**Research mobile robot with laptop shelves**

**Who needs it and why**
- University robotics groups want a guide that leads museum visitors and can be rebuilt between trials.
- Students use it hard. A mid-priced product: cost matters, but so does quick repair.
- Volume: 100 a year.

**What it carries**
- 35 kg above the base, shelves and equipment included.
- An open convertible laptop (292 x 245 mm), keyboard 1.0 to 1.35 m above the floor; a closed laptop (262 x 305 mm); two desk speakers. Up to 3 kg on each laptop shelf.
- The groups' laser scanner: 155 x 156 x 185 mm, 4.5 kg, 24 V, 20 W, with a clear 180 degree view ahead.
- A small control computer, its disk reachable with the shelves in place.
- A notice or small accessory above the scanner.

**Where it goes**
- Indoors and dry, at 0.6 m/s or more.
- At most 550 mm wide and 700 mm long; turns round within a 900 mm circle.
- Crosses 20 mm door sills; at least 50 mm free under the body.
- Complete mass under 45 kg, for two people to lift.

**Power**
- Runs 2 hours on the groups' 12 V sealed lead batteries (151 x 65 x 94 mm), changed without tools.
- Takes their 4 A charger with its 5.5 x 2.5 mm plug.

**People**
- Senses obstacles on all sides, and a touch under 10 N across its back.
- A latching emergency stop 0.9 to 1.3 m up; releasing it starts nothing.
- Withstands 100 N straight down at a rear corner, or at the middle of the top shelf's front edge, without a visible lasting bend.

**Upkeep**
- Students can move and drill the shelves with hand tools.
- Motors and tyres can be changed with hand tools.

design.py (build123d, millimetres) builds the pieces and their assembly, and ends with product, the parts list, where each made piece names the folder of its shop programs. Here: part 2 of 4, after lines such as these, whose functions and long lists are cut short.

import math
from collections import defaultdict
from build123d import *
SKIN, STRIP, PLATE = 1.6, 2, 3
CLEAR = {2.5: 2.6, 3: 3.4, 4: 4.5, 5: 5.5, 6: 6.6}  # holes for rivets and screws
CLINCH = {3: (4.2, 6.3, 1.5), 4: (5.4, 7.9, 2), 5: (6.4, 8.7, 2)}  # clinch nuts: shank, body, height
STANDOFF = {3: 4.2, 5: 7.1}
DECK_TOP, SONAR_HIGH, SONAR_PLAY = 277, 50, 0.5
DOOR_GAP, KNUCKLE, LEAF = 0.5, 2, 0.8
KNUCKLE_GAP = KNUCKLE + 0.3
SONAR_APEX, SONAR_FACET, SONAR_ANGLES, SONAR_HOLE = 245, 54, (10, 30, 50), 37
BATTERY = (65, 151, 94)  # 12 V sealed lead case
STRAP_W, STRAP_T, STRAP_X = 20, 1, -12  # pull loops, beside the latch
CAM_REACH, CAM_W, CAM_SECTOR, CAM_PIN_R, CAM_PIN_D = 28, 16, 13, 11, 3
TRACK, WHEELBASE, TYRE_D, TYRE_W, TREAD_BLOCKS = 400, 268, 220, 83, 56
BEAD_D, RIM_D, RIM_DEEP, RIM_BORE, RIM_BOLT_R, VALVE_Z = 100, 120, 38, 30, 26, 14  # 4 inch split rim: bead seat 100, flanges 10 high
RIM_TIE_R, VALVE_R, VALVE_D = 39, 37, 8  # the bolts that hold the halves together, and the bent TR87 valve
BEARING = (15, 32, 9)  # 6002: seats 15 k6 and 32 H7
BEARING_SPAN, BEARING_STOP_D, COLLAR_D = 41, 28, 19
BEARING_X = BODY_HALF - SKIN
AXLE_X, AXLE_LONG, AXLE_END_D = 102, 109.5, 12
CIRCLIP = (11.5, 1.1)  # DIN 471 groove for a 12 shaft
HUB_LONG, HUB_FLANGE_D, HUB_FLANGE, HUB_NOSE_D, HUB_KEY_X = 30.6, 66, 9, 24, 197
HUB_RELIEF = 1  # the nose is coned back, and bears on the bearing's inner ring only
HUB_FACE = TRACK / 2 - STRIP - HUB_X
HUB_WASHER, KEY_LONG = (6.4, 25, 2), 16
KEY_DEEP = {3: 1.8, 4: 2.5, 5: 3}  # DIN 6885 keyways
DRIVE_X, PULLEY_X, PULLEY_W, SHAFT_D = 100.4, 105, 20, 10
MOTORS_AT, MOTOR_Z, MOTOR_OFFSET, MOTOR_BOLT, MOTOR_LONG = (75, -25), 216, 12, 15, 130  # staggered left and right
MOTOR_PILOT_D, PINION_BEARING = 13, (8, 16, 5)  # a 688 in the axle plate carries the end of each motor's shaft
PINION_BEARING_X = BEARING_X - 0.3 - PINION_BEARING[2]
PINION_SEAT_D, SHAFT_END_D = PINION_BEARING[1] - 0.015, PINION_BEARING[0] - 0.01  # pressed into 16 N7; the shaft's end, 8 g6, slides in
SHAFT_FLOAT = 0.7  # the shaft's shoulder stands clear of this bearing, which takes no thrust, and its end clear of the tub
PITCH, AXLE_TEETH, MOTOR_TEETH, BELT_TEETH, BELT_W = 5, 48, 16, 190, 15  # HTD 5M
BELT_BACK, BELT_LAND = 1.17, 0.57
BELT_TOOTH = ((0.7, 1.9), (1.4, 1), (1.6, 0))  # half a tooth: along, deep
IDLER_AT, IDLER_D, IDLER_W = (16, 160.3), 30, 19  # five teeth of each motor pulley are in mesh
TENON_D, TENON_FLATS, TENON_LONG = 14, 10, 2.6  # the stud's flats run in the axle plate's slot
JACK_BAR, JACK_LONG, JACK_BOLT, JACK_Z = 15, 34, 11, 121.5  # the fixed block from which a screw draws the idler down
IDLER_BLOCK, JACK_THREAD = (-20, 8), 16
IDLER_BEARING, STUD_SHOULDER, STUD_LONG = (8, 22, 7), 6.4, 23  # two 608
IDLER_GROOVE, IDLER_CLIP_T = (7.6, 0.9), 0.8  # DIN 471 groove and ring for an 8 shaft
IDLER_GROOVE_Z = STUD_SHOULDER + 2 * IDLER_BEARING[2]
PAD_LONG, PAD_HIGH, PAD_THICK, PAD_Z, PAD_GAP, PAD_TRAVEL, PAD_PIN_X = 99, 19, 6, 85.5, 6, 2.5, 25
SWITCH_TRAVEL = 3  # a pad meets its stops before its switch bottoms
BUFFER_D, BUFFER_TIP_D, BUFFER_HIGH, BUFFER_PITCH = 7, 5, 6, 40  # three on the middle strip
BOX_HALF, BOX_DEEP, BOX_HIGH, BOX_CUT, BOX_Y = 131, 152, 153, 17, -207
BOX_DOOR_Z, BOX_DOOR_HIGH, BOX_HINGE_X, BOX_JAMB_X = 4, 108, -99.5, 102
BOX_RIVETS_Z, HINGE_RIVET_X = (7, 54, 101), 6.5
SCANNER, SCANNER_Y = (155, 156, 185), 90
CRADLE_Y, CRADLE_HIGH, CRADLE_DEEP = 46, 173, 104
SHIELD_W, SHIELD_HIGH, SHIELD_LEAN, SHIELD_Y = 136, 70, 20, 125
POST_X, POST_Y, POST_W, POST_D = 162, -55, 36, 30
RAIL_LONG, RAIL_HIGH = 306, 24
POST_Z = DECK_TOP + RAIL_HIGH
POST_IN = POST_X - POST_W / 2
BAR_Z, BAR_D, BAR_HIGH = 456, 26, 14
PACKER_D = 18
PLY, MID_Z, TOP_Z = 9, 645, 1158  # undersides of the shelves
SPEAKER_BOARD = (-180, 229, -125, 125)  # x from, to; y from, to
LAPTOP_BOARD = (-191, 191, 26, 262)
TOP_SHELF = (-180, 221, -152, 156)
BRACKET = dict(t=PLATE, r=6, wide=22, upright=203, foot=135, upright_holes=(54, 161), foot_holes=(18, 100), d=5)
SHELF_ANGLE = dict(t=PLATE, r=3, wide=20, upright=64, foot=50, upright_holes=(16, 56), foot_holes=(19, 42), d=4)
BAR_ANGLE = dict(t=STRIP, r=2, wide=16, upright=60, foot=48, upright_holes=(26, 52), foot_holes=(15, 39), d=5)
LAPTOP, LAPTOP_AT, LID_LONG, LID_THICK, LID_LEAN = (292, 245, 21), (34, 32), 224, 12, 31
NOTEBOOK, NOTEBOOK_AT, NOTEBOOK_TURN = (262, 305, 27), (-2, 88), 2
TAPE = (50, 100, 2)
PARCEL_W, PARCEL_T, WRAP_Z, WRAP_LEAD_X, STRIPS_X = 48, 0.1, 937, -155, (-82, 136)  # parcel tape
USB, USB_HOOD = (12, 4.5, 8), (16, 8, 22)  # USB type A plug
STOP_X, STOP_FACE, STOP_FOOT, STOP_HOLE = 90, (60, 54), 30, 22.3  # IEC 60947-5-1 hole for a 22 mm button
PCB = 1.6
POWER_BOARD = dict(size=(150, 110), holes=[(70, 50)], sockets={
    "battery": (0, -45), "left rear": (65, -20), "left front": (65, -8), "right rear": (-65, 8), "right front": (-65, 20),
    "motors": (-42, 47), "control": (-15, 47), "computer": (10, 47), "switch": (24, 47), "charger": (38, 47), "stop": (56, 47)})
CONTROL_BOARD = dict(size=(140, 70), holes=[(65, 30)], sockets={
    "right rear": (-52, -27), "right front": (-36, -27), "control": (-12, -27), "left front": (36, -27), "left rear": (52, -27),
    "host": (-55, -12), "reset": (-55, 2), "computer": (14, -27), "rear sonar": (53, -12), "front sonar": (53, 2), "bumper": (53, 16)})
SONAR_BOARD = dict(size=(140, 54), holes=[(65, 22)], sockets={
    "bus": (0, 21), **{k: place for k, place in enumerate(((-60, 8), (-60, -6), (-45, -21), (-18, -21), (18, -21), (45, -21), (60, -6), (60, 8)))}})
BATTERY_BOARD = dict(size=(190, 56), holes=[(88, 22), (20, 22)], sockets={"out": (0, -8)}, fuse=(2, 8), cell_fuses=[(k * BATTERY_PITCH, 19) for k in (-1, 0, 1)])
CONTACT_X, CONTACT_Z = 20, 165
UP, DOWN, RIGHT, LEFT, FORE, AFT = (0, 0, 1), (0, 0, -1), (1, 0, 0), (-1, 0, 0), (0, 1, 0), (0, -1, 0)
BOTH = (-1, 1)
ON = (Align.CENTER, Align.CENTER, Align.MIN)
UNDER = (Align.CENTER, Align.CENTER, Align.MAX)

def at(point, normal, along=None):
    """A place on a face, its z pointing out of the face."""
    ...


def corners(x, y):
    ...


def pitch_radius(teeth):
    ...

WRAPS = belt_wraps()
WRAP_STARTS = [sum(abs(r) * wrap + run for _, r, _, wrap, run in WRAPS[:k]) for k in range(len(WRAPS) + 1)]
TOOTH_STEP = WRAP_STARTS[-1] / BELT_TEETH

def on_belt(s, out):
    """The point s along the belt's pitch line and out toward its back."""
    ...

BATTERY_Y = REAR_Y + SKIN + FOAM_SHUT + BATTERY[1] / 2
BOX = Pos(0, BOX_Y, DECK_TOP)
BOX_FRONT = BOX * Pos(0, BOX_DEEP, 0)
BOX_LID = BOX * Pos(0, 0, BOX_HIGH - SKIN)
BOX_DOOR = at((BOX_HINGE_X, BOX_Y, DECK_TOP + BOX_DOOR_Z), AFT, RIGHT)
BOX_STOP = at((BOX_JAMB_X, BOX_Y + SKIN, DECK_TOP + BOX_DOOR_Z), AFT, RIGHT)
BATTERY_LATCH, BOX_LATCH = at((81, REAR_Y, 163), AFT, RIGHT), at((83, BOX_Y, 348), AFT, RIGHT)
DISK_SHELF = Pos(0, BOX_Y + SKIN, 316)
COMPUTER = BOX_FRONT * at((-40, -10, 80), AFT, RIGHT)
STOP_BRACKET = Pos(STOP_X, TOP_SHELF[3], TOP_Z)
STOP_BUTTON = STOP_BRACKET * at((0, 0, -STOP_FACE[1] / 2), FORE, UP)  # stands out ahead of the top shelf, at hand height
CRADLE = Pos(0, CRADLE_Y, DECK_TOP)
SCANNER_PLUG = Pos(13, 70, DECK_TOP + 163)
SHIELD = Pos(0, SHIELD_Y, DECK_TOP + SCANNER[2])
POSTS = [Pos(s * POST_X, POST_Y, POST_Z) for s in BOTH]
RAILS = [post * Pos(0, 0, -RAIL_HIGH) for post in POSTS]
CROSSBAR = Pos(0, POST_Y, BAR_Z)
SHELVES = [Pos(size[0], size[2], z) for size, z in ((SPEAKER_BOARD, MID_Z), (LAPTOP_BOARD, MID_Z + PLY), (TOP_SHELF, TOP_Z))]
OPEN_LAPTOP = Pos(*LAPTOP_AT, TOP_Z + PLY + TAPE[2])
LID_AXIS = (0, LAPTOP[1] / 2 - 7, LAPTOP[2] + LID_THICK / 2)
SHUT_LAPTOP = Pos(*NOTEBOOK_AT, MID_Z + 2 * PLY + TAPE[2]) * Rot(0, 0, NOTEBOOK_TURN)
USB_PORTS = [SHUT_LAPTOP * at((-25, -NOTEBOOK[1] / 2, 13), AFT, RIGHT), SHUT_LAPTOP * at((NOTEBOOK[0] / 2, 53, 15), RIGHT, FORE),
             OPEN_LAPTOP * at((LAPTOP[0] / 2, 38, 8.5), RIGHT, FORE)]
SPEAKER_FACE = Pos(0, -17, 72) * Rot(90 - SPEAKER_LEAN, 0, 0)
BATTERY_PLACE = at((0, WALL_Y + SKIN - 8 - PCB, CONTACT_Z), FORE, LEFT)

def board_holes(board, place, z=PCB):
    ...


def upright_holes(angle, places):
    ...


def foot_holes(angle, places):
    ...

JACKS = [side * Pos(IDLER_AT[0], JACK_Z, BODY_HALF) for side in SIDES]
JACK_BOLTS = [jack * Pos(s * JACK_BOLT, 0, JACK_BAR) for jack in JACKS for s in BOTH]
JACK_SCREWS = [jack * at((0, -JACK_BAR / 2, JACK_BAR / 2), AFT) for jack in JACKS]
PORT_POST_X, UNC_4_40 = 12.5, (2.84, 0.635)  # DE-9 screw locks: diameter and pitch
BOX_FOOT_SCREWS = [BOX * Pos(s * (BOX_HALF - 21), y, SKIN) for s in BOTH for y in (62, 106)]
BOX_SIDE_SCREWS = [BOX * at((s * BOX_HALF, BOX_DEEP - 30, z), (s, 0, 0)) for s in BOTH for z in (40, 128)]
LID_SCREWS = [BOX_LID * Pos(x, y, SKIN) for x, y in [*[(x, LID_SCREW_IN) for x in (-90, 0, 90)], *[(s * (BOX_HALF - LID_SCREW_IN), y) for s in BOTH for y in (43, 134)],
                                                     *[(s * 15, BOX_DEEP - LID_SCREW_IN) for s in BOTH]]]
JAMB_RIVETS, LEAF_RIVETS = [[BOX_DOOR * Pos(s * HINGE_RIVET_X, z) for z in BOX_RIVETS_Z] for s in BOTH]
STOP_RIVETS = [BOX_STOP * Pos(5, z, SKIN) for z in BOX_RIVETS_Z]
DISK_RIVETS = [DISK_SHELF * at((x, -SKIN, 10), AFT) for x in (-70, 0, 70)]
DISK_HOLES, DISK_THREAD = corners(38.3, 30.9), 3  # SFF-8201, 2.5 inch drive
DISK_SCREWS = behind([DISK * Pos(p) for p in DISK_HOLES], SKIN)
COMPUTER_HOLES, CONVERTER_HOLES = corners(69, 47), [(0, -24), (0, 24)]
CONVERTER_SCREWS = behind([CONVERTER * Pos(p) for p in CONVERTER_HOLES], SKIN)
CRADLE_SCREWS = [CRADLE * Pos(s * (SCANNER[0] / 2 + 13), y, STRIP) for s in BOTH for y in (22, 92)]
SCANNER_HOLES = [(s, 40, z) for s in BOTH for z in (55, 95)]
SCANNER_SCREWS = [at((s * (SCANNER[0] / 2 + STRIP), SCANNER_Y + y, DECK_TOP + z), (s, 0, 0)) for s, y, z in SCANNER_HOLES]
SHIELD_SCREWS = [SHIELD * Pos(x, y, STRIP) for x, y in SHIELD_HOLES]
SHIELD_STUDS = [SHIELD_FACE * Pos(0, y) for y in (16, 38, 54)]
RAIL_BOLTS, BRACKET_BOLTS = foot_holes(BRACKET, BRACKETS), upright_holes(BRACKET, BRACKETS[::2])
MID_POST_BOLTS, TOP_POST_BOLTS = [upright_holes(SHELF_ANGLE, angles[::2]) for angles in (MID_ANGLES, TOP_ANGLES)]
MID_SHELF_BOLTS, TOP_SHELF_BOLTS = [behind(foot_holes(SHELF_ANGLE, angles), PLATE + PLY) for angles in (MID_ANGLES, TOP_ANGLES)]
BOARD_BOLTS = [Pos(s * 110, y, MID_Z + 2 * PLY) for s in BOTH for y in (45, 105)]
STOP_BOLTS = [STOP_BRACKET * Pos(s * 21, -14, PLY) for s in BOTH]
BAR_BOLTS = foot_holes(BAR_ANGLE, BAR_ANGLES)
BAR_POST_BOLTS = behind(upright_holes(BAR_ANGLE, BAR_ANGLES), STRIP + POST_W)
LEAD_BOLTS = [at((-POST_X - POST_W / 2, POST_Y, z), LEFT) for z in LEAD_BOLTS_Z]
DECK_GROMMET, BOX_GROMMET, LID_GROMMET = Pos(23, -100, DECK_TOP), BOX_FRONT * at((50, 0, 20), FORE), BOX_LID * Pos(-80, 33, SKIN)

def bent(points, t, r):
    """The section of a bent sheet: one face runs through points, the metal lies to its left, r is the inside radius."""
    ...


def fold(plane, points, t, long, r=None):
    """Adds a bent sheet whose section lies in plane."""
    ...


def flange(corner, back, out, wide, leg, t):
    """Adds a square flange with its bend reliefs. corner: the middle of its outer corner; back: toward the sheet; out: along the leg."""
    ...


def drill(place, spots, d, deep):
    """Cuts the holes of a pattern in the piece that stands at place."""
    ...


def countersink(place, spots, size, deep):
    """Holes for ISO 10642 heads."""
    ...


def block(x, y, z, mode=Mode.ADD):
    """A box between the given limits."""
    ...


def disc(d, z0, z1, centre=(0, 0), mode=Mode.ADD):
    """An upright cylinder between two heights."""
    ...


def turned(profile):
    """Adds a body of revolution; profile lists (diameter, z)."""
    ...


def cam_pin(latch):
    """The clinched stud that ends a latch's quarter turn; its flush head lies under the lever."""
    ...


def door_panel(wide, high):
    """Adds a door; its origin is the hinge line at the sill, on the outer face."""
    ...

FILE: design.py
HUB_OUTSIDE = [(COLLAR_D, 0), (HUB_NOSE_D, HUB_RELIEF), (HUB_NOSE_D, 3), (RIM_BORE, HUB_FACE - HUB_FLANGE), (HUB_FLANGE_D - 1, HUB_FACE - HUB_FLANGE), (HUB_FLANGE_D, HUB_FACE - HUB_FLANGE + 0.5),
               (HUB_FLANGE_D, HUB_FACE - 0.5), (HUB_FLANGE_D - 1, HUB_FACE), (RIM_BORE - 0.3, HUB_FACE), (RIM_BORE - 0.3, HUB_LONG - 1), (RIM_BORE - 2.3, HUB_LONG)]
HUB_INSIDE = [(BEARING[0] + 1, HUB_LONG), (BEARING[0], HUB_LONG - 0.5), (BEARING[0], 0)]
HUB_KEYWAY = BEARING[0] / 2 + 2.3
RIM_HOLES, RIM_TIES = [[(r * math.cos(a), r * math.sin(a)) for a in map(math.radians, range(45, 360, 90))] for r in (RIM_BOLT_R, RIM_TIE_R)]


def make_hub():
    with BuildPart() as hub:
        turned(HUB_OUTSIDE + HUB_INSIDE)
        block((0, HUB_KEYWAY), (-2.5, 2.5), (0, HUB_LONG), Mode.SUBTRACT)
        for centre in RIM_HOLES:
            disc(5, 0, HUB_FACE, centre, Mode.SUBTRACT)
    return hub.part


RIM_LINE = [(RIM_BORE / 2, 0), (BEAD_D / 2, 0), (BEAD_D / 2, RIM_DEEP), (RIM_D / 2, RIM_DEEP)]
RIM_BEND, VALVE_HOLE = 4, 10


def make_inner_rim_half():
    with BuildPart() as rim:
        revolve(Plane.XZ * bent(RIM_LINE, STRIP, RIM_BEND).face(), Axis.Z)
        for centre in RIM_HOLES + RIM_TIES:
            disc(CLEAR[5], 0, STRIP, centre, Mode.SUBTRACT)
    return rim.part


def make_rim_half():
    with BuildPart() as rim:
        add(make_inner_rim_half())
        drill(Pos(), [at((BEAD_D / 2 + 1, 0, VALVE_Z), RIGHT)], VALVE_HOLE, 6)
    return rim.part


ROLLER_SEAT, ROLLER_BORE = IDLER_W - 2.5, IDLER_BEARING[1] - 0.015  # 22 N7
ROLLER_OUTSIDE = [(IDLER_D - 1, 0), (IDLER_D, 0.5), (IDLER_D, IDLER_W)]
ROLLER_INSIDE = [(19, IDLER_W), (19, ROLLER_SEAT), (ROLLER_BORE, ROLLER_SEAT), (ROLLER_BORE, 0.6), (IDLER_BEARING[1] + 1, 0)]


def make_idler_roller():
    with BuildPart() as roller:
        turned(ROLLER_OUTSIDE + ROLLER_INSIDE)
    return roller.part


STUD_SEAT_D, STUD_FLANGE_D, STUD_THREAD, STUD_HOLE = IDLER_BEARING[0] + 0.005, 20, 6, 8  # seat 8 k5
STUD_PROFILE = [(TENON_D - 0.6, -TENON_LONG), (TENON_D, 0.3 - TENON_LONG), (TENON_D, 0), (STUD_FLANGE_D, 0), (STUD_FLANGE_D, 3), (12, 3), (12, STUD_SHOULDER),
                (STUD_SEAT_D, STUD_SHOULDER), (STUD_SEAT_D, STUD_LONG - 0.6), (STUD_SEAT_D - 0.8, STUD_LONG)]


def make_idler_stud():
    with BuildPart() as stud:
        turned([(5, -TENON_LONG), *STUD_PROFILE, (0, STUD_LONG), (0, STUD_HOLE + 1.3), (4.2, STUD_HOLE), (4.2, STUD_THREAD), (5, STUD_THREAD)])
        for s in BOTH:
            block((s * TENON_FLATS / 2, s * TENON_D), (-TENON_D, TENON_D), (-TENON_LONG, 0), Mode.SUBTRACT)
        with BuildSketch(Plane.XY.offset(IDLER_GROOVE_Z)):
            Circle(STUD_SEAT_D)
            Circle(IDLER_GROOVE[0] / 2, mode=Mode.SUBTRACT)
        extrude(amount=IDLER_GROOVE[1], mode=Mode.SUBTRACT)
    return stud.part


JACK_HOLE = at((0, IDLER_BLOCK[0], JACK_BAR / 2), AFT)


def make_idler_block():  # slides outside the tub under the idler's screw, and covers its slot
    with BuildPart() as slider:
        block((-JACK_BAR / 2, JACK_BAR / 2), IDLER_BLOCK, (0, JACK_BAR))
        disc(CLEAR[5], 0, JACK_BAR, mode=Mode.SUBTRACT)
        drill(Pos(), [JACK_HOLE], 3.3, -IDLER_BLOCK[0])
        drill(Pos(), [JACK_HOLE], 4, JACK_THREAD)
    return slider.part


def make_jack_block():
    with BuildPart() as jack:
        Box(JACK_LONG, JACK_BAR, JACK_BAR, align=ON)
        drill(JACKS[0], JACK_BOLTS[:2] + JACK_SCREWS[:1], CLEAR[4], JACK_BAR)
    return jack.part


# ---- Computer box and scanner mounts
BOX_LINE = [(-BOX_HALF, BOX_DEEP), (-BOX_HALF, BOX_CUT), (BOX_CUT - BOX_HALF, 0), (BOX_HALF - BOX_CUT, 0), (BOX_HALF, BOX_CUT), (BOX_HALF, BOX_DEEP)]


def make_box_wall():
    high = BOX_HIGH - SKIN
    with BuildPart() as wall:
        fold(Plane.XY, BOX_LINE, SKIN, high)
        block((BOX_HINGE_X - KNUCKLE_GAP, BOX_JAMB_X), (0, SKIN), (BOX_DOOR_Z, BOX_DOOR_Z + BOX_DOOR_HIGH), Mode.SUBTRACT)
        flange((0, 0, high), DOWN, FORE, 196, 16, SKIN)
        for s in BOTH:
            flange((s * BOX_HALF, 89, high), DOWN, (-s, 0, 0), 108, 16, SKIN)
            flange((s * BOX_HALF, 84, 0), UP, (-s, 0, 0), 60, 28, SKIN)
        drill(BOX, LID_SCREWS[:7], CLINCH[3][0], 2 * SKIN)
        drill(BOX, BOX_FOOT_SCREWS, CLEAR[4], SKIN)
        drill(BOX, BOX_SIDE_SCREWS, CLEAR[3], SKIN)
        drill(BOX, JAMB_RIVETS + STOP_RIVETS, CLEAR[2.5], SKIN)
    return wall.part


def make_box_front():  # carries the computer
    high, half = BOX_HIGH - SKIN, BOX_HALF - SKIN
    with BuildPart() as front:
        with BuildSketch(Plane.XZ):
            with Locations((0, high / 2)):
                Rectangle(2 * half - 0.4, high - 0.4)
            with Locations((-70, 14), (-70, 139)), GridLocations(28, 0, 3, 1):
                SlotOverall(22, 5, mode=Mode.SUBTRACT)  # air in below, out above
        extrude(amount=SKIN)
        flange((0, 0, high), DOWN, AFT, 48, 16, SKIN)
        for s in BOTH:
            flange((s * half, 0, 75), (-s, 0, 0), AFT, 124, 38, SKIN)
        drill(BOX_FRONT, LID_SCREWS[7:] + BOX_SIDE_SCREWS, CLINCH[3][0], 2 * SKIN)
        drill(BOX_FRONT, [COMPUTER * Pos(p) for p in COMPUTER_HOLES], STANDOFF[3], 10)
        drill(BOX_FRONT, CONVERTER_SCREWS, CLEAR[3], SKIN)
        drill(BOX_FRONT, [BOX_GROMMET], 20, SKIN)
    return front.part


def make_box_lid():
    with BuildPart() as lid:
        with BuildSketch() as outline:
            Polygon(*BOX_LINE, align=None)
            fillet(outline.vertices(), 2 * SKIN)
        extrude(amount=SKIN)
        drill(BOX_LID, LID_SCREWS, CLEAR[3], SKIN)
        drill(BOX_LID, [LID_GROMMET], 8, SKIN)
    return lid.part


def make_box_door():
    with BuildPart() as door:
        door_panel(BOX_JAMB_X - BOX_HINGE_X, BOX_DOOR_HIGH)
        fillet(door.edges().filter_by(Axis.Z), 1.5)
        drill(BOX_DOOR, [BOX_LATCH], 6.4, SKIN)
        drill(BOX_DOOR, [cam_pin(BOX_LATCH)], CAM_PIN_D, SKIN)
        drill(BOX_DOOR, LEAF_RIVETS + DISK_RIVETS, CLEAR[2.5], SKIN)
    return door.part


def make_box_door_stop():
    with BuildPart() as stop:
        block((-2.5, 10), (1, BOX_DOOR_HIGH - 1), (-SKIN, 0))
        fillet(stop.edges().filter_by(Axis.Z), 1.5)
        drill(BOX_STOP, STOP_RIVETS, CLEAR[2.5], 2 * SKIN)
    return stop.part


def make_disk_shelf():  # swings out with the door
    with BuildPart() as shelf:
        block((-76, 76), (0, SKIN), (2.5 * SKIN, 16))
        flange((0, 0, 0), UP, FORE, 104, 84, SKIN)
        drill(DISK_SHELF, DISK_RIVETS, CLEAR[2.5], 2 * SKIN)
        drill(DISK_SHELF, DISK_SCREWS, CLEAR[3], SKIN)
    return shelf.part


CRADLE_HOLE_Z = 146


def make_scanner_bracket():
    half, cheek = SCANNER[0] / 2 + STRIP, 110
    with BuildPart() as bracket:
        fold(Plane.XY, [(-half, CRADLE_DEEP), (-half, 0), (half, 0), (half, CRADLE_DEEP)], STRIP, CRADLE_HIGH)
        with BuildSketch(Plane.YZ):
            Polygon((SCANNER_Y - CRADLE_Y, CRADLE_HIGH), (CRADLE_DEEP, cheek), (CRADLE_DEEP, CRADLE_HIGH), align=None)
        extrude(amount=half, both=True, mode=Mode.SUBTRACT)
        flange((0, 0, CRADLE_HIGH), DOWN, FORE, 2 * half - 16, SCANNER_Y - CRADLE_Y - 1, STRIP)
        for s in BOTH:
            flange((s * SCANNER[0] / 2, CRADLE_DEEP - 46, 0), UP, (s, 0, 0), 92, 21, STRIP)
        with Locations(CRADLE.inverse() * SCANNER_PLUG):
            Box(22, 16, 20, align=ON, mode=Mode.SUBTRACT)
        drill(Pos(), [at((0, 0, CRADLE_HOLE_Z), AFT)], 28, STRIP)
        drill(CRADLE, CRADLE_SCREWS, CLEAR[4], STRIP)
        drill(CRADLE, SCANNER_SCREWS, CLEAR[5], STRIP)
    return bracket.part


def make_pale_plate():
    lean = math.radians(SHIELD_LEAN)
    with BuildPart() as plate:
        fold(Plane.YZ.offset(-SHIELD_W / 2), [(SHIELD_HIGH * math.sin(lean), SHIELD_HIGH * math.cos(lean)), (0, 0), (46, 0)], STRIP, SHIELD_W)
        fillet([e for e in plate.edges().filter_by(GeomType.LINE) if abs(e.length - STRIP) < 0.01 and e.center().Y > 20], 6)
        drill(SHIELD, SHIELD_SCREWS, CLEAR[4], STRIP)
        drill(SHIELD, SHIELD_STUDS, CLEAR[5], STRIP + 1)
    return plate.part


# ---- Tower
def make_rail():
    with BuildPart() as rail:
        Box(POST_W, RAIL_LONG, RAIL_HIGH, align=ON)
        drill(RAILS[0], RAIL_BOLTS[:4], CLEAR[5], 40)
    return rail.part

def make_post(lead_bolts=()):
    with BuildPart() as post:
        Box(POST_W, POST_D, TOP_Z - POST_Z, align=ON)
        drill(POSTS[0], [*BRACKET_BOLTS[:2], *BAR_POST_BOLTS[:2], *lead_bolts], CLEAR[5], 40)
        drill(POSTS[0], MID_POST_BOLTS[:2] + TOP_POST_BOLTS[:2], CLEAR[4], 40)
    return post.part


def make_left_post():
    return make_post(LEAD_BOLTS)


def make_right_post():
    return make_post()


def make_crossbar():
    with BuildPart() as bar:
        Box(2 * POST_IN, BAR_D, BAR_HIGH, align=ON)
        drill(CROSSBAR, BAR_BOLTS, CLEAR[5], 20)
    return bar.part


def make_packer():  # fills the gap between a post and the box
    with BuildPart() as packer:
        Box(POST_IN - BOX_HALF, PACKER_D, BOX_HIGH, align=ON)
    return packer.part


def make_angle(angle, end_radius):
    t = angle["t"]
    with BuildPart() as bracket:
        fold(Plane.XZ.offset(-angle["wide"] / 2), [(0, angle["upright"]), (0, 0), (angle["foot"], 0)], t, angle["wide"], angle["r"])
        fillet([e for e in bracket.edges().filter_by(GeomType.LINE) if abs(e.length - t) < 0.01 and e.center().X + e.center().Z > 30], end_radius)
        drill(Pos(), upright_holes(angle, [Pos()]) + foot_holes(angle, [Pos()]), CLEAR[angle["d"]], t)
    return bracket.part


def make_large_bracket():
    return make_angle(BRACKET, 10)


def make_shelf_angle():
    return make_angle(SHELF_ANGLE, 3)


def make_crossbar_angle():
    return make_angle(BAR_ANGLE, 3)


def make_stop_bracket():  # the stop button's yellow ground
    wide, high = STOP_FACE
    with BuildPart() as bracket:
        fold(Plane.YZ.offset(-wide / 2), [(0, -high), (0, 0), (-STOP_FOOT, 0)], STRIP, wide)
        fillet([e for e in bracket.edges().filter_by(GeomType.LINE) if abs(e.length - STRIP) < 0.01], 5)
        drill(STOP_BRACKET, [STOP_BUTTON], STOP_HOLE, STRIP)
        drill(STOP_BRACKET, STOP_BOLTS, CLEAR[4], PLY + STRIP)
    return bracket.part


def shelf(size):
    """Adds a plywood board; its origin is the near left corner."""
    with BuildSketch(mode=Mode.PRIVATE) as outline:
        RectangleRounded(size[1] - size[0], size[3] - size[2], 2, align=Align.MIN)
    extrude(outline.sketch, amount=PLY)


def make_speaker_board():
    with BuildPart() as board:
        shelf(SPEAKER_BOARD)
        with BuildSketch():
            for x, wide, lead in ((-POST_X - 5, POST_W + 13, 0), (POST_X, POST_W + 3, 5)):  # a notch for the left post; an opening for the right, and the stop button's lead
                with Locations((x - SPEAKER_BOARD[0], POST_Y + lead / 2 - SPEAKER_BOARD[2])):
                    RectangleRounded(wide, POST_D + 3 + lead, 3.5)
        extrude(amount=PLY, mode=Mode.SUBTRACT)
        countersink(SHELVES[0], MID_SHELF_BOLTS, 4, PLY)
        drill(SHELVES[0], BOARD_BOLTS, CLEAR[4], 2 * PLY)
    return board.part


def make_laptop_board():
    with BuildPart() as board:
        shelf(LAPTOP_BOARD)
        countersink(SHELVES[1], BOARD_BOLTS, 4, PLY)
    return board.part


def make_top_shelf():
    with BuildPart() as board:
        shelf(TOP_SHELF)
        countersink(SHELVES[2], TOP_SHELF_BOLTS + STOP_BOLTS, 4, PLY)
    return board.part


# ---- Circuit boards
def make_board(board):
    with BuildPart() as bare:
        with BuildSketch():
            Rectangle(*board["size"])
            with Locations(*board_holes(board, Pos(), 0)):
                Circle(1.6, mode=Mode.SUBTRACT)
        extrude(amount=PCB)
    return bare.part


def make_power_board():
    return make_board(POWER_BOARD)


def make_control_board():
    return make_board(CONTROL_BOARD)


def make_sonar_board():
    return make_board(SONAR_BOARD)


def make_battery_board():
    with BuildPart() as board:
        add(make_board(BATTERY_BOARD))
        disc(2.4, 0, PCB, BATTERY_BOARD["fuse"], Mode.SUBTRACT)  # the fuse holder's peg
    return board.part


# ---- Bought: drive
def make_tyre():
    r, w, bead = TYRE_D / 2, TYRE_W / 2, BEAD_D / 2
    inner_groove, outer_groove, sipe = 10, 29, 2
    with BuildPart() as tyre:
        with BuildSketch(Plane.XZ):
            with BuildLine():
                ThreePointArc((r - 5, -31), (r, 0), (r - 5, 31))
                for s in BOTH:
                    ThreePointArc((r - 5, s * 31), (r - 11, s * 36.8), (r - 22, s * (w - 0.7)))
                    ThreePointArc((r - 22, s * (w - 0.7)), (r - 33, s * w), (RIM_D / 2 + 1, s * RIM_DEEP))
                    Line((RIM_D / 2 + 1, s * RIM_DEEP), (bead + RIM_BEND, s * RIM_DEEP))
                    RadiusArc((bead + RIM_BEND, s * RIM_DEEP), (bead, s * (RIM_DEEP - RIM_BEND)), -s * RIM_BEND)
                Line((bead, RIM_BEND - RIM_DEEP), (bead, RIM_DEEP - RIM_BEND))
            make_face()
            with Locations((bead + 25, 0)):
                RectangleRounded(49, 70, 20, mode=Mode.SUBTRACT)
            with Locations((bead + 5, 0)):
                Rectangle(14, 52, mode=Mode.SUBTRACT)  # open between the beads
            with Locations(*[(r - drop, s * z) for s in BOTH for drop, z in ((0, inner_groove), (3.5, outer_groove))]):
                Rectangle(8, 3, mode=Mode.SUBTRACT)
        revolve(axis=Axis.Z)
        ribs = [(3, [(0, -inner_groove), (4, 0), (0, inner_groove)])]  # depth under the crown, and the cross groove's line
        for s in BOTH:
            ribs += [(5.5, [(6, s * (inner_groove + 1)), (3.5, s * 21), (5, s * (outer_groove - 1))]), (10, [(0, s * (outer_groove + 1)), (0, s * w)])]
        with BuildPart(mode=Mode.PRIVATE) as grooves:
            for deep, line in ribs:
                with BuildSketch(Plane.YZ.offset(r - deep)):
                    rising = sorted(line, key=lambda p: p[1])
                    Polygon(*[(y + sipe, z) for y, z in rising], *rising[::-1], align=None)
                extrude(amount=deep + 1)
        with PolarLocations(0, TREAD_BLOCKS, start_angle=1):
            add(grooves.part, mode=Mode.SUBTRACT)
    return tyre.part


def make_inner_tube():
    with BuildPart() as tube:
        with BuildSketch(Plane.XZ):
            with Locations((BEAD_D / 2 + 25, 0)):
                RectangleRounded(49, 70, 20)
                RectangleRounded(46, 67, 18.5, mode=Mode.SUBTRACT)
        revolve(axis=Axis.Z)
        with BuildLine(Plane.XZ) as stem:
            FilletPolyline((BEAD_D / 2 + 1.5, VALVE_Z), (VALVE_R, VALVE_Z), (VALVE_R, RIM_DEEP), radius=6)
        with BuildSketch(Plane(stem.line @ 0, z_dir=stem.line % 0)):
            Circle(VALVE_D / 2)
        sweep(path=stem.line)
    return tube.part


def make_gearmotor():
    centre = (0, MOTOR_OFFSET)
    with BuildPart() as motor:
        disc(51, -36, 0, centre)  # spur gearhead
        disc(40, -114, -36, centre)
        disc(36, -MOTOR_LONG, -114, centre)  # encoder
        disc(MOTOR_PILOT_D, 0, PLATE)
        chamfer(motor.edges().group_by(Axis.Z)[-1], 0.5)
        disc(SHAFT_D + 0.05, -12, PLATE, mode=Mode.SUBTRACT)
        for x, y in corners(MOTOR_BOLT, MOTOR_BOLT):
            disc(3, -8, 0, (x, y + MOTOR_OFFSET), Mode.SUBTRACT)
    return motor.part


SHAFT_KEY = (SHAFT_D / 2 - KEY_DEEP[3], 0, PULLEY_X + PULLEY_W / 2 - DRIVE_X)  # the middle of the keyway's floor


def make_gearmotor_shaft():
    with BuildPart() as shaft:
        disc(SHAFT_D - 0.02, -12, PINION_BEARING_X - SHAFT_FLOAT - DRIVE_X)
        disc(SHAFT_END_D, 0, BEARING_X - SHAFT_FLOAT - DRIVE_X)
        chamfer(shaft.edges().group_by(Axis.Z)[-1], 0.5)
        with BuildSketch(Plane(at(SHAFT_KEY, RIGHT, UP))):
            SlotOverall(KEY_LONG, 3)
        extrude(amount=3, mode=Mode.SUBTRACT)
    return shaft.part


def pulley(teeth, bore):
    """Adds a flanged HTD 5M pulley."""
    r = pitch_radius(teeth) - BELT_LAND
    with BuildSketch(mode=Mode.PRIVATE) as ring:
        Circle(r)
        with PolarLocations(r, teeth):
            Polygon((0.3, -1.9), (0.3, 1.9), (-1.2, 1.55), (-2.2, 0.8), (-2.2, -0.8), (-1.2, -1.55), align=None, mode=Mode.SUBTRACT)
    extrude(ring.sketch, amount=PULLEY_W)
    for z in (0, PULLEY_W - 1.5):
        disc(2 * r + 5, z, z + 1.5)
    disc(bore, 0, PULLEY_W, mode=Mode.SUBTRACT)


def make_axle_pulley():
    with BuildPart() as wheel:
        pulley(AXLE_TEETH, AXLE_END_D)
        block((0, AXLE_END_D / 2 + 1.8), (-2, 2), (0, PULLEY_W), Mode.SUBTRACT)
    return wheel.part


PULLEY_KEYWAY = SHAFT_D / 2 + 1.4


def make_motor_pulley():
    with BuildPart() as wheel:
        pulley(MOTOR_TEETH, SHAFT_D)
        block((0, PULLEY_KEYWAY), (-1.5, 1.5), (0, PULLEY_W), Mode.SUBTRACT)
        drill(Pos(), [at((pitch_radius(MOTOR_TEETH), 0, PULLEY_W / 2), RIGHT)], 3, 10)
    return wheel.part


def make_belt():
    tooth = [(-s, deep) for s, deep in BELT_TOOTH[::-1]] + list(BELT_TOOTH)
    with BuildPart() as belt:
        with BuildSketch():
            with BuildLine():
                for (_, r, _, wrap, run), s in zip(WRAPS, WRAP_STARTS):
                    arc = abs(r) * wrap
                    ThreePointArc(*[on_belt(s + k * arc / 2, BELT_BACK) for k in range(3)])
                    Line(on_belt(s + arc, BELT_BACK), on_belt(s + arc + run, BELT_BACK))
            make_face()
            Polygon(*[on_belt(k * TOOTH_STEP + s, -BELT_LAND - deep) for k in range(BELT_TEETH) for s, deep in tooth], align=None, mode=Mode.SUBTRACT)
        extrude(amount=BELT_W / 2, both=True)
    return belt.part


def make_key(size):
    with BuildPart() as key:
        with BuildSketch():
            SlotOverall(KEY_LONG, size)
        extrude(amount=size)
    return key.part


def make_circlip():
    with BuildPart() as clip:
        with BuildSketch():
            with Locations((0.3, 0)):
                Circle(7.6)
            with Locations((-7.3, 0)):
                RectangleRounded(3.4, 8, 1.2)
                Rectangle(6, 1.2, mode=Mode.SUBTRACT)
                with GridLocations(0, 4.4, 1, 2):
                    Circle(0.85, mode=Mode.SUBTRACT)
            Circle(CIRCLIP[0] / 2, mode=Mode.SUBTRACT)
        extrude(amount=1)
    return clip.part


def make_idler_circlip():  # keeps the idler's bearings on their stud
    with BuildPart() as clip:
        with BuildSketch():
            with Locations((0.3, 0)):
                Circle(5)
            with Locations((-4.7, 0)):
                RectangleRounded(3.6, 6.6, 1.2)
                Rectangle(6, 1.8, mode=Mode.SUBTRACT)
                with GridLocations(0, 4.2, 1, 2):
                    Circle(0.6, mode=Mode.SUBTRACT)
            Circle(IDLER_GROOVE[0] / 2, mode=Mode.SUBTRACT)
        extrude(amount=IDLER_CLIP_T)
    return clip.part


# ---- Bought: doors
def make_hinge_leaf(high, wide, side, holes=()):
    """One leaf of a piano hinge along y; side -1 is the fixed leaf, with the pin."""
    knuckles, long = 17, high - 2 * DOOR_GAP
    step, axis = long / knuckles, KNUCKLE - SKIN - LEAF
    with BuildPart() as leaf:
        block((side * KNUCKLE_GAP, side * wide), (DOOR_GAP, DOOR_GAP + long), (-SKIN - LEAF, -SKIN))
        with BuildSketch(*[Plane.XZ.offset(-DOOR_GAP - k * step - 0.1) for k in range(side > 0, knuckles, 2)]):
            with Locations((side * KNUCKLE, -SKIN - LEAF / 2)):
                Rectangle(2 * KNUCKLE - 0.4, LEAF)
            with Locations((0, axis)):
                Circle(KNUCKLE)
                if side > 0:
                    Circle(1.05, mode=Mode.SUBTRACT)
        extrude(amount=0.2 - step)
        if side < 0:
            with Locations(at((0, DOOR_GAP + 0.1, axis), FORE)):
                Cylinder(1, long - 0.2, align=ON)
        for y in holes:
            disc(CLEAR[2.5], -SKIN - LEAF, -SKIN, (side * HINGE_RIVET_X, y), Mode.SUBTRACT)
    return leaf.part


CAM_Z = -SKIN - 2.4  # behind a washer, and a wave washer that is at half its travel on the coated door


def make_latch_lever():
    with BuildPart() as lever:
        with BuildSketch(Plane.YZ) as side:
            Polygon((-30, 2), (6, 2), (6, 11), (-6, 12), (-30, 6), align=None)
            fillet(side.vertices(), 1.5)
        extrude(amount=5.5, both=True)
        disc(14, 0, 3)
        disc(6, CAM_Z - PLATE, 0)
        for s in BOTH:
            block((-3, 3), (s * 2.25, s * 3), (CAM_Z - PLATE, CAM_Z), Mode.SUBTRACT)
        disc(3, CAM_Z - PLATE, 2, mode=Mode.SUBTRACT)
        disc(6, 10, 13, mode=Mode.SUBTRACT)
    return lever.part


# ---- Bought: electrics
TAB = 0.8


def make_battery():
    wide, long, high = BATTERY
    with BuildPart() as battery:
        Box(wide, long, high, align=ON)
        fillet(battery.edges().filter_by(Axis.Z), 3)
        for s in BOTH:  # contact straps from the terminals down over the front end
            x = (s * CONTACT_X - 6, s * CONTACT_X + 6)
            block(x, (long / 2 - 18, long / 2 + TAB), (high, high + 4))
            block(x, (long / 2, long / 2 + TAB), (45, high))
    return battery.part


def make_battery_strap():  # stuck on top of the case and down its end; a finger opens the loop
    end, top = -BATTERY[1] / 2, BATTERY[2]
    with BuildPart() as strap:
        fold(Plane.YZ.offset(STRAP_X - STRAP_W / 2), [(end + 50, top + STRAP_T), (end - 7, top + STRAP_T), (end - 7, top - 58), (end, top - 58), (end, top - 4)], STRAP_T, STRAP_W)
    return strap.part


def make_battery_contact():  # squeezed by 2, but drawn only 0.3 into its strap
    reach = BATTERY_PLACE.position.Y - BATTERY_Y - BATTERY[1] / 2 - TAB + 0.3
    with BuildPart() as contact:
        fold(Plane.YZ.offset(-5), [(6, reach), (0, reach), (-11, 4), (-11, 0), (11, 0)], 0.4, 10, 1)
    return contact.part


def make_transducer():
    with BuildPart() as sonar:
        turned([(0, -12), (34, -12), (34, -SKIN - 2), (43, -SKIN - 2), (43, -SKIN), (SONAR_HOLE - 0.4, -SKIN), (SONAR_HOLE - 0.4, 0.6), (SONAR_HOLE - 1.4, 1.2),
                (SONAR_HOLE - 3, 1.2), (SONAR_HOLE - 4, 0.6), (0, 0.6)])
    return sonar.part


def make_push_switch():
    """Its shoulder lies on z = 0, behind the panel."""
    with BuildPart() as switch:
        disc(10, -11, 0)
        disc(7, 0, 4.5)
        disc(4.1, -2, 4.5, mode=Mode.SUBTRACT)
        disc(6.1, -3 - SWITCH_TRAVEL, -2, mode=Mode.SUBTRACT)
        for s in BOTH:
            block((s * 0.8, s * 3), (-0.3, 0.3), (-15, -11))
    return switch.part


def make_push_plunger():
    with BuildPart() as plunger:
        disc(6, -3, -2)
        disc(4, -2, STRIP + PAD_GAP)
        chamfer(plunger.edges().group_by(Axis.Z)[-1], 0.6)
    return plunger.part


def make_main_switch():
    with BuildPart() as switch:
        block((-5.5, 5.5), (-18, 18), (-3, 0))
        block((-5.5, 5.5), (-10, 10), (-12, 0))
        with BuildSketch(Plane.YZ):
            Polygon((-6.5, 0), (6.5, 0), (6.5, 4.5), (0, 5.5), (-6.5, 8.5), align=None)
        extrude(amount=4, both=True)
        for s in BOTH:
            disc(3, -3, 0, (0, s * 14), Mode.SUBTRACT)
            block((-2.4, 2.4), (s * 1, s * 1.8), (-17, -12))
    return switch.part


def make_charge_socket():  # for a 5.5 x 2.5 barrel plug
    with BuildPart() as socket:
        turned([(0, -13), (6.5, -13), (6.5, -8), (8, -8), (8, 0), (10, 0), (10, 2), (5.7, 2), (5.7, -8), (2.45, -8), (2.45, 1), (0, 1)])
    return socket.part


def make_host_port():
    with BuildPart() as port:
        block((-15.5, 15.5), (-6.3, 6.3), (-3, 0))
        block((-9, 9), (-5, 5), (-8, 0))
        with BuildSketch() as shell:
            Trapezoid(17, 8, 80)
            fillet(shell.vertices(), 2)
            with Locations(*[(2.77 * (k - 2), -1.4) for k in range(5)], *[(2.77 * (k - 1.5), 1.4) for k in range(4)]):
                Circle(0.6, mode=Mode.SUBTRACT)
        extrude(amount=6)
        for s in BOTH:
            disc(UNC_4_40[0], -3, 0, (s * PORT_POST_X, 0), Mode.SUBTRACT)
    return port.part


def make_jack_post():
    with BuildPart() as post:
        add(make_nut(UNC_4_40[0], 4.75, 4.5))
        disc(UNC_4_40[0], -5, 0.5)
    return post.part


# Stop button
EMERGENCY_STOP_D = 22  # threaded body in the hole
EMERGENCY_STOP_COLLAR = 29.5  # collar diameter
EMERGENCY_STOP_COLLAR_H = 11  # collar height
EMERGENCY_STOP_HEAD = 40  # mushroom head diameter
EMERGENCY_STOP_HEAD_H = 19  # head height
EMERGENCY_STOP_RISE = 39  # head's top above the panel, without a key
EMERGENCY_STOP_TRAVEL = 5  # travel to the latch
EMERGENCY_STOP_KEY_D = 0  # lock barrel in the head, 0 for twist release
EMERGENCY_STOP_PANEL = 2  # panel thickness that it is drawn for
EMERGENCY_STOP_MAX_PANEL = 5  # thickest panel
EMERGENCY_STOP_NUT = 29  # fixing ring diameter
EMERGENCY_STOP_NUT_H = 6  # fixing ring height
EMERGENCY_STOP_DEEP = 47  # depth behind the panel's front, without solder tabs
EMERGENCY_STOP_BLOCK_W = 10  # width of one contact block
EMERGENCY_STOP_BLOCK_L = 38  # length of the contact blocks
EMERGENCY_STOP_BLOCKS = 2  # contact blocks side by side
EMERGENCY_STOP_SCREW = 5.5  # head of a terminal screw, turned from behind (0: solder tabs)
EMERGENCY_STOP_TERM_W = 0  # solder tab's width (0: screw terminals)
EMERGENCY_STOP_TERM_T = 0  # solder tab's thickness
EMERGENCY_STOP_TERM_L = 0  # solder tab's length


def make_emergency_stop_body():
    with BuildPart() as body:
        Cylinder(EMERGENCY_STOP_COLLAR / 2, EMERGENCY_STOP_COLLAR_H, align=(Align.CENTER, Align.CENTER, Align.MIN))
        fillet(body.edges().group_by(Axis.Z)[-1], 1.2)
        Cylinder(EMERGENCY_STOP_D / 2, EMERGENCY_STOP_MAX_PANEL + EMERGENCY_STOP_NUT_H + 2, rotation=(180, 0, 0), align=(Align.CENTER, Align.CENTER, Align.MIN))
        with Locations((0, 0, EMERGENCY_STOP_COLLAR_H)):
            Cylinder(0.41 * EMERGENCY_STOP_D + 0.15, 2 * EMERGENCY_STOP_TRAVEL + 2, mode=Mode.SUBTRACT)  # the head's stem slides here
    return body.part


def make_emergency_stop_head():
    with BuildPart() as head:
        with Locations((0, 0, EMERGENCY_STOP_RISE - EMERGENCY_STOP_HEAD_H / 2)):
            Cylinder(EMERGENCY_STOP_HEAD / 2, EMERGENCY_STOP_HEAD_H)
        fillet(head.edges().group_by(Axis.Z)[-1], 0.5 * EMERGENCY_STOP_HEAD_H)
        fillet(head.edges().group_by(Axis.Z)[0], 1.5)
        with Locations((0, 0, EMERGENCY_STOP_COLLAR_H - 0.8)):
            Cylinder(0.41 * EMERGENCY_STOP_D, EMERGENCY_STOP_RISE - EMERGENCY_STOP_COLLAR_H - 2, align=(Align.CENTER, Align.CENTER, Align.MIN))
        if EMERGENCY_STOP_KEY_D:
            with Locations((0, 0, EMERGENCY_STOP_RISE - 1)):
                Cylinder(EMERGENCY_STOP_KEY_D / 2, 5, align=(Align.CENTER, Align.CENTER, Align.MIN))
            with Locations((0, 0, EMERGENCY_STOP_RISE + 4)):
                Box(2, 0.55 * EMERGENCY_STOP_KEY_D, 6, mode=Mode.SUBTRACT)  # keyway
        else:
            with BuildSketch(Plane.XY.offset(EMERGENCY_STOP_RISE)):  # arrows that show the way to turn
                for a in (0, 120, 240):
                    SlotArc(CenterArc((0, 0), 0.19 * EMERGENCY_STOP_HEAD, a, 60), 0.035 * EMERGENCY_STOP_HEAD)
                    with Locations(Location((0.19 * EMERGENCY_STOP_HEAD * math.cos(math.radians(a)), 0.19 * EMERGENCY_STOP_HEAD * math.sin(math.radians(a)), 0), (0, 0, a + 30))):
                        RegularPolygon(0.07 * EMERGENCY_STOP_HEAD, 3)
            extrude(amount=-0.7, mode=Mode.SUBTRACT)
    return head.part


def make_emergency_stop_nut():
    with BuildPart() as nut:
        with Locations((0, 0, -EMERGENCY_STOP_PANEL - EMERGENCY_STOP_NUT_H / 2)):
            Cylinder(EMERGENCY_STOP_NUT / 2, EMERGENCY_STOP_NUT_H)
            with PolarLocations(EMERGENCY_STOP_NUT / 2, 12):
                Cylinder(0.05 * EMERGENCY_STOP_NUT, EMERGENCY_STOP_NUT_H, mode=Mode.SUBTRACT)
            Cylinder(EMERGENCY_STOP_D / 2, EMERGENCY_STOP_NUT_H, mode=Mode.SUBTRACT)
    return nut.part


def make_emergency_stop_contacts():
    top = -EMERGENCY_STOP_MAX_PANEL - EMERGENCY_STOP_NUT_H - 2
    with BuildPart() as contacts:
        with Locations((0, 0, top - 3)):
            Box(EMERGENCY_STOP_COLLAR, EMERGENCY_STOP_COLLAR, 6)  # coupling on the body's end
        fillet(contacts.edges().filter_by(Axis.Z), 2)
        with Locations((0, 0, (top - 6 - EMERGENCY_STOP_DEEP) / 2)):
            with GridLocations(EMERGENCY_STOP_BLOCK_W, 0, EMERGENCY_STOP_BLOCKS, 1):
                Box(EMERGENCY_STOP_BLOCK_W - 0.3, EMERGENCY_STOP_BLOCK_L, EMERGENCY_STOP_DEEP + top - 6)
        if EMERGENCY_STOP_SCREW:
            with GridLocations(EMERGENCY_STOP_BLOCK_W, EMERGENCY_STOP_BLOCK_L, EMERGENCY_STOP_BLOCKS, 2):
                with Locations((0, 0, 8 - EMERGENCY_STOP_DEEP)):
                    Box(4.5, 12, 4.5, mode=Mode.SUBTRACT)  # the wire goes in at the block's end
            with GridLocations(EMERGENCY_STOP_BLOCK_W, EMERGENCY_STOP_BLOCK_L - 10, EMERGENCY_STOP_BLOCKS, 2):
                with Locations((0, 0, -EMERGENCY_STOP_DEEP)):
                    Cylinder(EMERGENCY_STOP_SCREW / 2 + 0.5, 6, mode=Mode.SUBTRACT)
                with Locations((0, 0, 2.2 - EMERGENCY_STOP_DEEP)):
                    Cylinder(EMERGENCY_STOP_SCREW / 2, 2.4)  # terminal screw, sunk
                with Locations((0, 0, 1 - EMERGENCY_STOP_DEEP)):
                    Box(EMERGENCY_STOP_SCREW, 1, 1.6, mode=Mode.SUBTRACT)
        else:
            with Locations((0, 0, -EMERGENCY_STOP_DEEP - EMERGENCY_STOP_TERM_L / 2)):
                with GridLocations(EMERGENCY_STOP_BLOCK_W, EMERGENCY_STOP_BLOCK_L - 1.6 * EMERGENCY_STOP_TERM_W, EMERGENCY_STOP_BLOCKS, 2):
                    Box(EMERGENCY_STOP_TERM_W, EMERGENCY_STOP_TERM_T, EMERGENCY_STOP_TERM_L)
    return contacts.part


STOP_PLUG_TOP, STOP_SOCKET_DEEP = 35, 10


def make_stop_socket():
    with BuildPart() as socket:
        turned([(0, -STOP_SOCKET_DEEP), (7, -STOP_SOCKET_DEEP), (7, -6.5), (12, -6.5), (12, -2), (15, -2), (15, 0), (12, 0), (12, 9.5), (9.6, 9.5), (9.6, 1), (0, 1)])
    return socket.part


def make_stop_plug():
    with BuildPart() as plug:
        turned([(0, 1.2), (9.3, 1.2), (9.3, 9.5), (12, 9.5), (12, 5.3), (15, 5.3), (15, 13), (13, 13), (13, 24), (9, 27), (9, STOP_PLUG_TOP), (0, STOP_PLUG_TOP)])
    return plug.part


def make_buffer():
    with BuildPart() as buffer:
        Cone(BUFFER_D / 2, BUFFER_TIP_D / 2, BUFFER_HIGH, align=ON)
        fillet(buffer.edges().group_by(Axis.Z)[-1], 1)
    return buffer.part


def make_bumper_plug():  # gathers the five switches' leads
    with BuildPart() as plug:
        block((-5, 21), (16, 34), (-13, 0))
        block((-5, 5), (-4, 16), (-5, 0))  # fixing ear
        disc(3, -5, 0, mode=Mode.SUBTRACT)
    return plug.part


def make_computer():
    with BuildPart() as computer:
        Box(146, 102, PCB, align=ON)
        for centre in COMPUTER_HOLES:
            disc(3.2, 0, PCB, centre, Mode.SUBTRACT)
        block((-45, 15), (-20, 30), (PCB, 6))
        with Locations((-15, 5, 6)), GridLocations(6.4, 0, 10, 1):
            Box(2, 50, 14, align=ON)  # heat sink
        for x in (-50, -25, 0, 25, 50):
            block((x - 9, x + 9), (-49, -37), (PCB, 12))  # sockets
        block((30, 38), (-25, 40), (PCB, 9))
    return computer.part


def make_disk():
    with BuildPart() as disk:
        Box(100, 70, 9.5, align=ON)
        disc(62, 9.2, 9.5, (14, 0), Mode.SUBTRACT)
        for centre in DISK_HOLES:
            disc(3, 0, DISK_THREAD, centre, Mode.SUBTRACT)
    return disk.part


def make_converter():
    with BuildPart() as converter:
        Box(44, 64, 20, align=ON)
        with Locations((0, 0, 20)), GridLocations(6, 0, 6, 1):
            Box(3, 64, 8, mode=Mode.SUBTRACT)
        for centre in CONVERTER_HOLES:
            disc(3, 0, 7, centre, Mode.SUBTRACT)
    return converter.part


WINDOW_Z, WINDOW_Y = (22, 112), 80


def make_scanner():
    wide, deep, high = SCANNER
    plug = SCANNER_PLUG.position - Vector(0, SCANNER_Y, DECK_TOP)
    with BuildPart() as scanner:
        block((-wide / 2, wide / 2), (0, deep), (0, high))
        fillet(scanner.edges().filter_by(Axis.Z).group_by(Axis.Y)[-1], 25)
        fillet(scanner.edges().group_by(Axis.Z)[-1], 4)
        block((-wide, wide), (WINDOW_Y, deep), WINDOW_Z, Mode.SUBTRACT)  # open over 180 degrees
        block((-35, 35), (-30, 0), (125, plug.Z + 6))  # connector box
        block((plug.X - 8, plug.X + 8), (plug.Y - 5, plug.Y + 5), (plug.Z, plug.Z + 6), Mode.SUBTRACT)
        drill(Pos(), [at((s * wide / 2, y, z), (s, 0, 0)) for s, y, z in SCANNER_HOLES], 5, 12)
        drill(Pos(0, SCANNER_Y, DECK_TOP), SHIELD_SCREWS, 4, STRIP + 8)
    return scanner.part


def make_scanner_window():
    with BuildPart() as window:
        Cone(52, 72, WINDOW_Z[1] - WINDOW_Z[0], align=ON)
        split(bisect_by=Plane.XZ, keep=Keep.BOTTOM)
    return window.part


def make_scanner_plug():
    with BuildPart() as plug:
        Box(16, 10, 42, align=ON)
        chamfer(plug.edges().group_by(Axis.Z)[-1], 2)
        disc(6, 42, 48)
    return plug.part


def make_adapter():
    with BuildPart() as adapter:
        Box(58, 26, 16)
        fillet(adapter.edges(), 3)
    return adapter.part


def make_white_plug():
    with BuildPart() as plug:
        Box(18, 10, 24)
        Box(13, 8, 46)
        fillet(plug.edges().filter_by(Axis.Z), 2)
    return plug.part


def make_usb_plug():
    with BuildPart() as plug:
        Box(*USB_HOOD, align=ON)
        fillet(plug.edges().filter_by(Axis.Z), 2)
        chamfer(plug.edges().group_by(Axis.Z)[-1], 1.5)
        Box(*USB, align=UNDER)
    return plug.part


def make_hanging_adapter():
    with BuildPart() as adapter:
        Box(20, 12, 56, align=UNDER)
        fillet(adapter.edges(), 2)
    return adapter.part


def make_grommet(hole, bore, panel):
    lip = hole + 2
    with BuildPart() as grommet:
        turned([(bore, -panel - 1.5), (lip, -panel - 1.5), (lip, -panel), (hole, -panel), (hole, 0), (lip, 0), (lip - 1, 1.5), (bore, 1.5)])
    return grommet.part


# ---- Bought: what the shelves carry
PALM, KEY_WELL, KEY_WELL_Y = 7, (272, 104, 3), 36
SCREEN, SCREEN_Y, SCREEN_LAP = (246, 176), 118, 1


def make_laptop_base():
    wide, deep, high = LAPTOP
    with BuildPart() as base:
        with BuildSketch():
            RectangleRounded(wide, deep, 8)
        extrude(amount=high - PALM)
        fillet(base.edges().group_by(Axis.Z)[0], 4)
        block((-96, 106), (-deep / 2, 2 - deep / 2), (5, 12), Mode.SUBTRACT)  # front switches and jacks
        for x in (-84, -66, -40, -4):
            block((x, x + 11), (0.5 - deep / 2, 2 - deep / 2), (6.5, 10.5))
        for s in BOTH:
            for y in (-50, -20, 10, 60):
                block((s * wide / 2, s * (wide / 2 - 4)), (y, y + 14), (5.5, 11.5), Mode.SUBTRACT)
        with Locations(OPEN_LAPTOP.inverse() * USB_PORTS[2]):
            Box(*USB, align=UNDER, mode=Mode.SUBTRACT)
    return base.part


def make_laptop_top():
    wide, deep, _ = LAPTOP
    with BuildPart() as top:
        with BuildSketch():
            RectangleRounded(wide, deep, 8)
        extrude(amount=-PALM)
        fillet(top.edges().group_by(Axis.Z)[-1], 2)
        with Locations((0, KEY_WELL_Y)):
            Box(*KEY_WELL, align=UNDER, mode=Mode.SUBTRACT)
        block((-48, 22), (-78, -28), (-0.8, 0), Mode.SUBTRACT)  # touch pad and its keys
        for x in (-48, -12):
            block((x, x + 34), (-96, -82), (-0.8, 0), Mode.SUBTRACT)
        block((-12, 12), (-deep / 2 - 1, 6 - deep / 2), (-4, -0.2))  # lid catch
        drill(Pos(), [at((x, -deep / 2, -3.5), AFT) for x in range(-132, -100, 6)], 2, 0.5)  # lamps
        block((-13, 13), (LID_AXIS[1] - 5, LID_AXIS[1] + 5), (-1, LID_THICK / 2))  # swivel hinge
        with Locations(at((0, LID_AXIS[1], LID_THICK / 2), RIGHT)):
            Cylinder(LID_THICK / 2 - 0.2, 26)
            Cylinder(2.5, 46)
    return top.part


def make_laptop_keyboard():
    with BuildPart() as keyboard:
        Box(*KEY_WELL[:2], 0.6, align=ON)
        with BuildSketch(Plane.XY.offset(0.6)):
            with Locations((0, 8.5)), GridLocations(18, 17, 15, 5):
                Rectangle(15, 14)
            with Locations(*[(18 * k, -42.5) for k in (-7, -6, -5, -4, -3, 3, 4, 5, 6, 7)]):
                Rectangle(15, 14)
            with Locations((0, -42.5)):
                Rectangle(87, 14)
        extrude(amount=2.2)
    return keyboard.part

def make_laptop_lid():
    """Its origin is on the hinge; the screen looks along +z."""
    half = LID_THICK / 2
    with BuildPart() as lid:
        with BuildSketch():
            with Locations((0, LID_LONG / 2 - half)):
                RectangleRounded(LAPTOP[0], LID_LONG, 7)
        extrude(amount=half, both=True)
        with BuildSketch(Plane.YZ):
            with Locations((LID_LONG / 2 - half + 0.1, 0)):
                SlotOverall(LID_LONG, LID_THICK + 0.02)
            with Locations((LID_LONG / 2 + 10, 0)):
                Rectangle(LID_LONG, LID_THICK + 2)
        extrude(amount=LAPTOP[0], both=True, mode=Mode.INTERSECT)
        block((-13.1, 13.1), (-half, half + 2), (-half, half), Mode.SUBTRACT)
        with Locations(at((0, 0, 0), RIGHT)):
            Cylinder(2.5, 47, mode=Mode.SUBTRACT)
        with Locations((0, SCREEN_Y, half)):
            Box(*SCREEN, 2.5, align=UNDER, mode=Mode.SUBTRACT)
            with Locations((0, 0, -2)):
                Box(*[side + 2 * SCREEN_LAP + 3 for side in SCREEN], 1, mode=Mode.SUBTRACT)  # the bezel laps the panel
        for x in (-120, -90, -76, -60, -43, -28):
            disc(7, half - 0.8, half, (x, 18), Mode.SUBTRACT)  # tablet keys
        block((119, 126), (4, 22), (half - 1, half), Mode.SUBTRACT)  # finger reader
        block((-8, 8), (LID_LONG - 14, LID_LONG), (half - 2, half), Mode.SUBTRACT)
    return lid.part


def make_laptop_screen():
    with BuildPart() as screen:
        Box(*[side + 2 * SCREEN_LAP for side in SCREEN], 1, align=ON)
    return screen.part


NOTEBOOK_AXIS, NOTEBOOK_KNUCKLE_Y = (NOTEBOOK[0] - LID_THICK) / 2, 100


def make_notebook_base():
    wide, deep, high = NOTEBOOK
    with BuildPart() as base:
        with BuildSketch():
            RectangleRounded(wide, deep, 12)
        extrude(amount=high)
        fillet(base.edges().group_by(Axis.Z)[0], 5)
        block((-86, -68), (-deep / 2, 6 - deep / 2), (11, 18), Mode.SUBTRACT)
        with Locations(*[SHUT_LAPTOP.inverse() * port for port in USB_PORTS[:2]]):
            Box(*USB, align=UNDER, mode=Mode.SUBTRACT)
        block((0, 58), (-deep / 2, 3 - deep / 2), (16, 21), Mode.SUBTRACT)  # card slot
        drill(Pos(), [at((x, -deep / 2, 15), AFT) for x in (-59, -46, -10)], 6, 6)
        block((wide / 2 - LID_THICK, wide / 2), (-deep / 2, deep / 2), (high - 2.4, high), Mode.SUBTRACT)  # the lid's heel swings through
        for y in (-NOTEBOOK_KNUCKLE_Y, NOTEBOOK_KNUCKLE_Y):
            block((NOTEBOOK_AXIS - 5, NOTEBOOK_AXIS + 5), (y - 13, y + 13), (high - 3, high + LID_THICK / 2))
            with Locations(at((NOTEBOOK_AXIS, y, high + LID_THICK / 2), FORE)):
                Cylinder(LID_THICK / 2 - 0.2, 26)
                Cylinder(2.5, 46)
    return base.part


def make_notebook_lid():
    with BuildPart() as lid:
        with BuildSketch():
            RectangleRounded(*NOTEBOOK[:2], 12)
        extrude(amount=LID_THICK)
        fillet(lid.edges().group_by(Axis.Z)[-1], LID_THICK / 2)
        chamfer(lid.edges().group_by(Axis.Z)[0], 1)
        with Locations(*[at((NOTEBOOK_AXIS, s * NOTEBOOK_KNUCKLE_Y, LID_THICK / 2), FORE, RIGHT) for s in BOTH]):
            Box(LID_THICK + 4, LID_THICK + 4, 26.2, mode=Mode.SUBTRACT)
            Cylinder(2.5, 47, mode=Mode.SUBTRACT)
    return lid.part


GRILLE = (102, 68)


def make_speaker_case():
    rows = ((Pos(0, 26, 62) * Rot(90, 0, 0), 108, 70), (Pos(0, 12, 62) * Rot(88, 0, 0), 128, 85), (Pos(0, -6, 64) * Rot(83, 0, 0), 131, 87), (SPEAKER_FACE, 113, 79))
    with BuildPart() as case:
        for place, high, wide in rows:
            with BuildSketch(Plane(place)):
                SlotOverall(high, wide, rotation=90)
        loft()
        split(bisect_by=Plane.XY)
        with BuildSketch(Plane(SPEAKER_FACE)):
            SlotOverall(GRILLE[0] + 3, GRILLE[1] + 3, rotation=90)
        extrude(amount=-2, mode=Mode.SUBTRACT)
    return case.part


def make_speaker_grille():
    cone, port = (0, 16), (0, -28)
    with BuildPart() as grille:
        with BuildSketch():
            SlotOverall(*GRILLE, rotation=90)
        extrude(amount=3.5)
        fillet(grille.edges().group_by(Axis.Z)[-1], 1.4)
        with BuildSketch(Plane.XY.offset(0.5)):
            with Locations(cone):
                for r, count in ((16, 22), (20, 26), (24, 30), (28, 34)):
                    with PolarLocations(r, count):
                        RegularPolygon(1, 6)
        extrude(amount=3, mode=Mode.SUBTRACT)
        disc(25, 0.5, 3.5, cone, Mode.SUBTRACT)
        with Locations((*port, 3.5)):
            Cone(14, 10, 2.5, align=ON)
        with BuildSketch(Plane.XY.offset(0.5)):
            with Locations((port[0], port[1] + 2)):
                SlotOverall(14, 9)
        extrude(amount=6, mode=Mode.SUBTRACT)
    return grille.part


def make_speaker_cone():
    with BuildPart() as cone:
        turned([(0, 0), (25, 0), (25, 4), (22, 4), (19, 1), (10, 1), (9, 4), (5, 5.5), (0, 6)])
        with Locations((0, 0, 1)), PolarLocations(8, 3, start_angle=90):
            Box(8, 1.6, 2.8, align=ON)
    return cone.part


def make_speaker_knob():
    with BuildPart() as knob:
        disc(10, 0, 5)
        fillet(knob.edges().group_by(Axis.Z)[-1], 1.5)
    return knob.part


def make_mouse(rows):
    with BuildPart() as mouse:
        for z, long, wide in rows:
            with BuildSketch(Plane.XY.offset(z)):
                Ellipse(long / 2, wide / 2)
        loft()
    return mouse.part


def make_tape():
    with BuildPart() as tape:
        Box(*TAPE, align=ON)
    return tape.part


def make_post_wrap():  # holds the sound lead to the left post
    x, y, lead = POST_W / 2, POST_D / 2, WRAP_LEAD_X + POST_X
    with BuildPart() as wrap:
        with BuildSketch():
            inside = Polygon((-x, -y), (lead - 1, -y - 2.6), (lead + 1, -y - 2.6), (x, -y), (x, y), (-x, y), align=None)
            offset(amount=2 * PARCEL_T, kind=Kind.INTERSECTION)
            add(inside, mode=Mode.SUBTRACT)
        extrude(amount=PARCEL_W)
    return wrap.part


def make_edge_strip():  # folded over the speaker board's edge
    with BuildPart() as strip:
        block((-PARCEL_W / 2, PARCEL_W / 2), (-PARCEL_T, 20), (-PARCEL_T, PLY + PARCEL_T))
        block((-PARCEL_W / 2, PARCEL_W / 2), (0, 20), (0, PLY), Mode.SUBTRACT)
    return strip.part
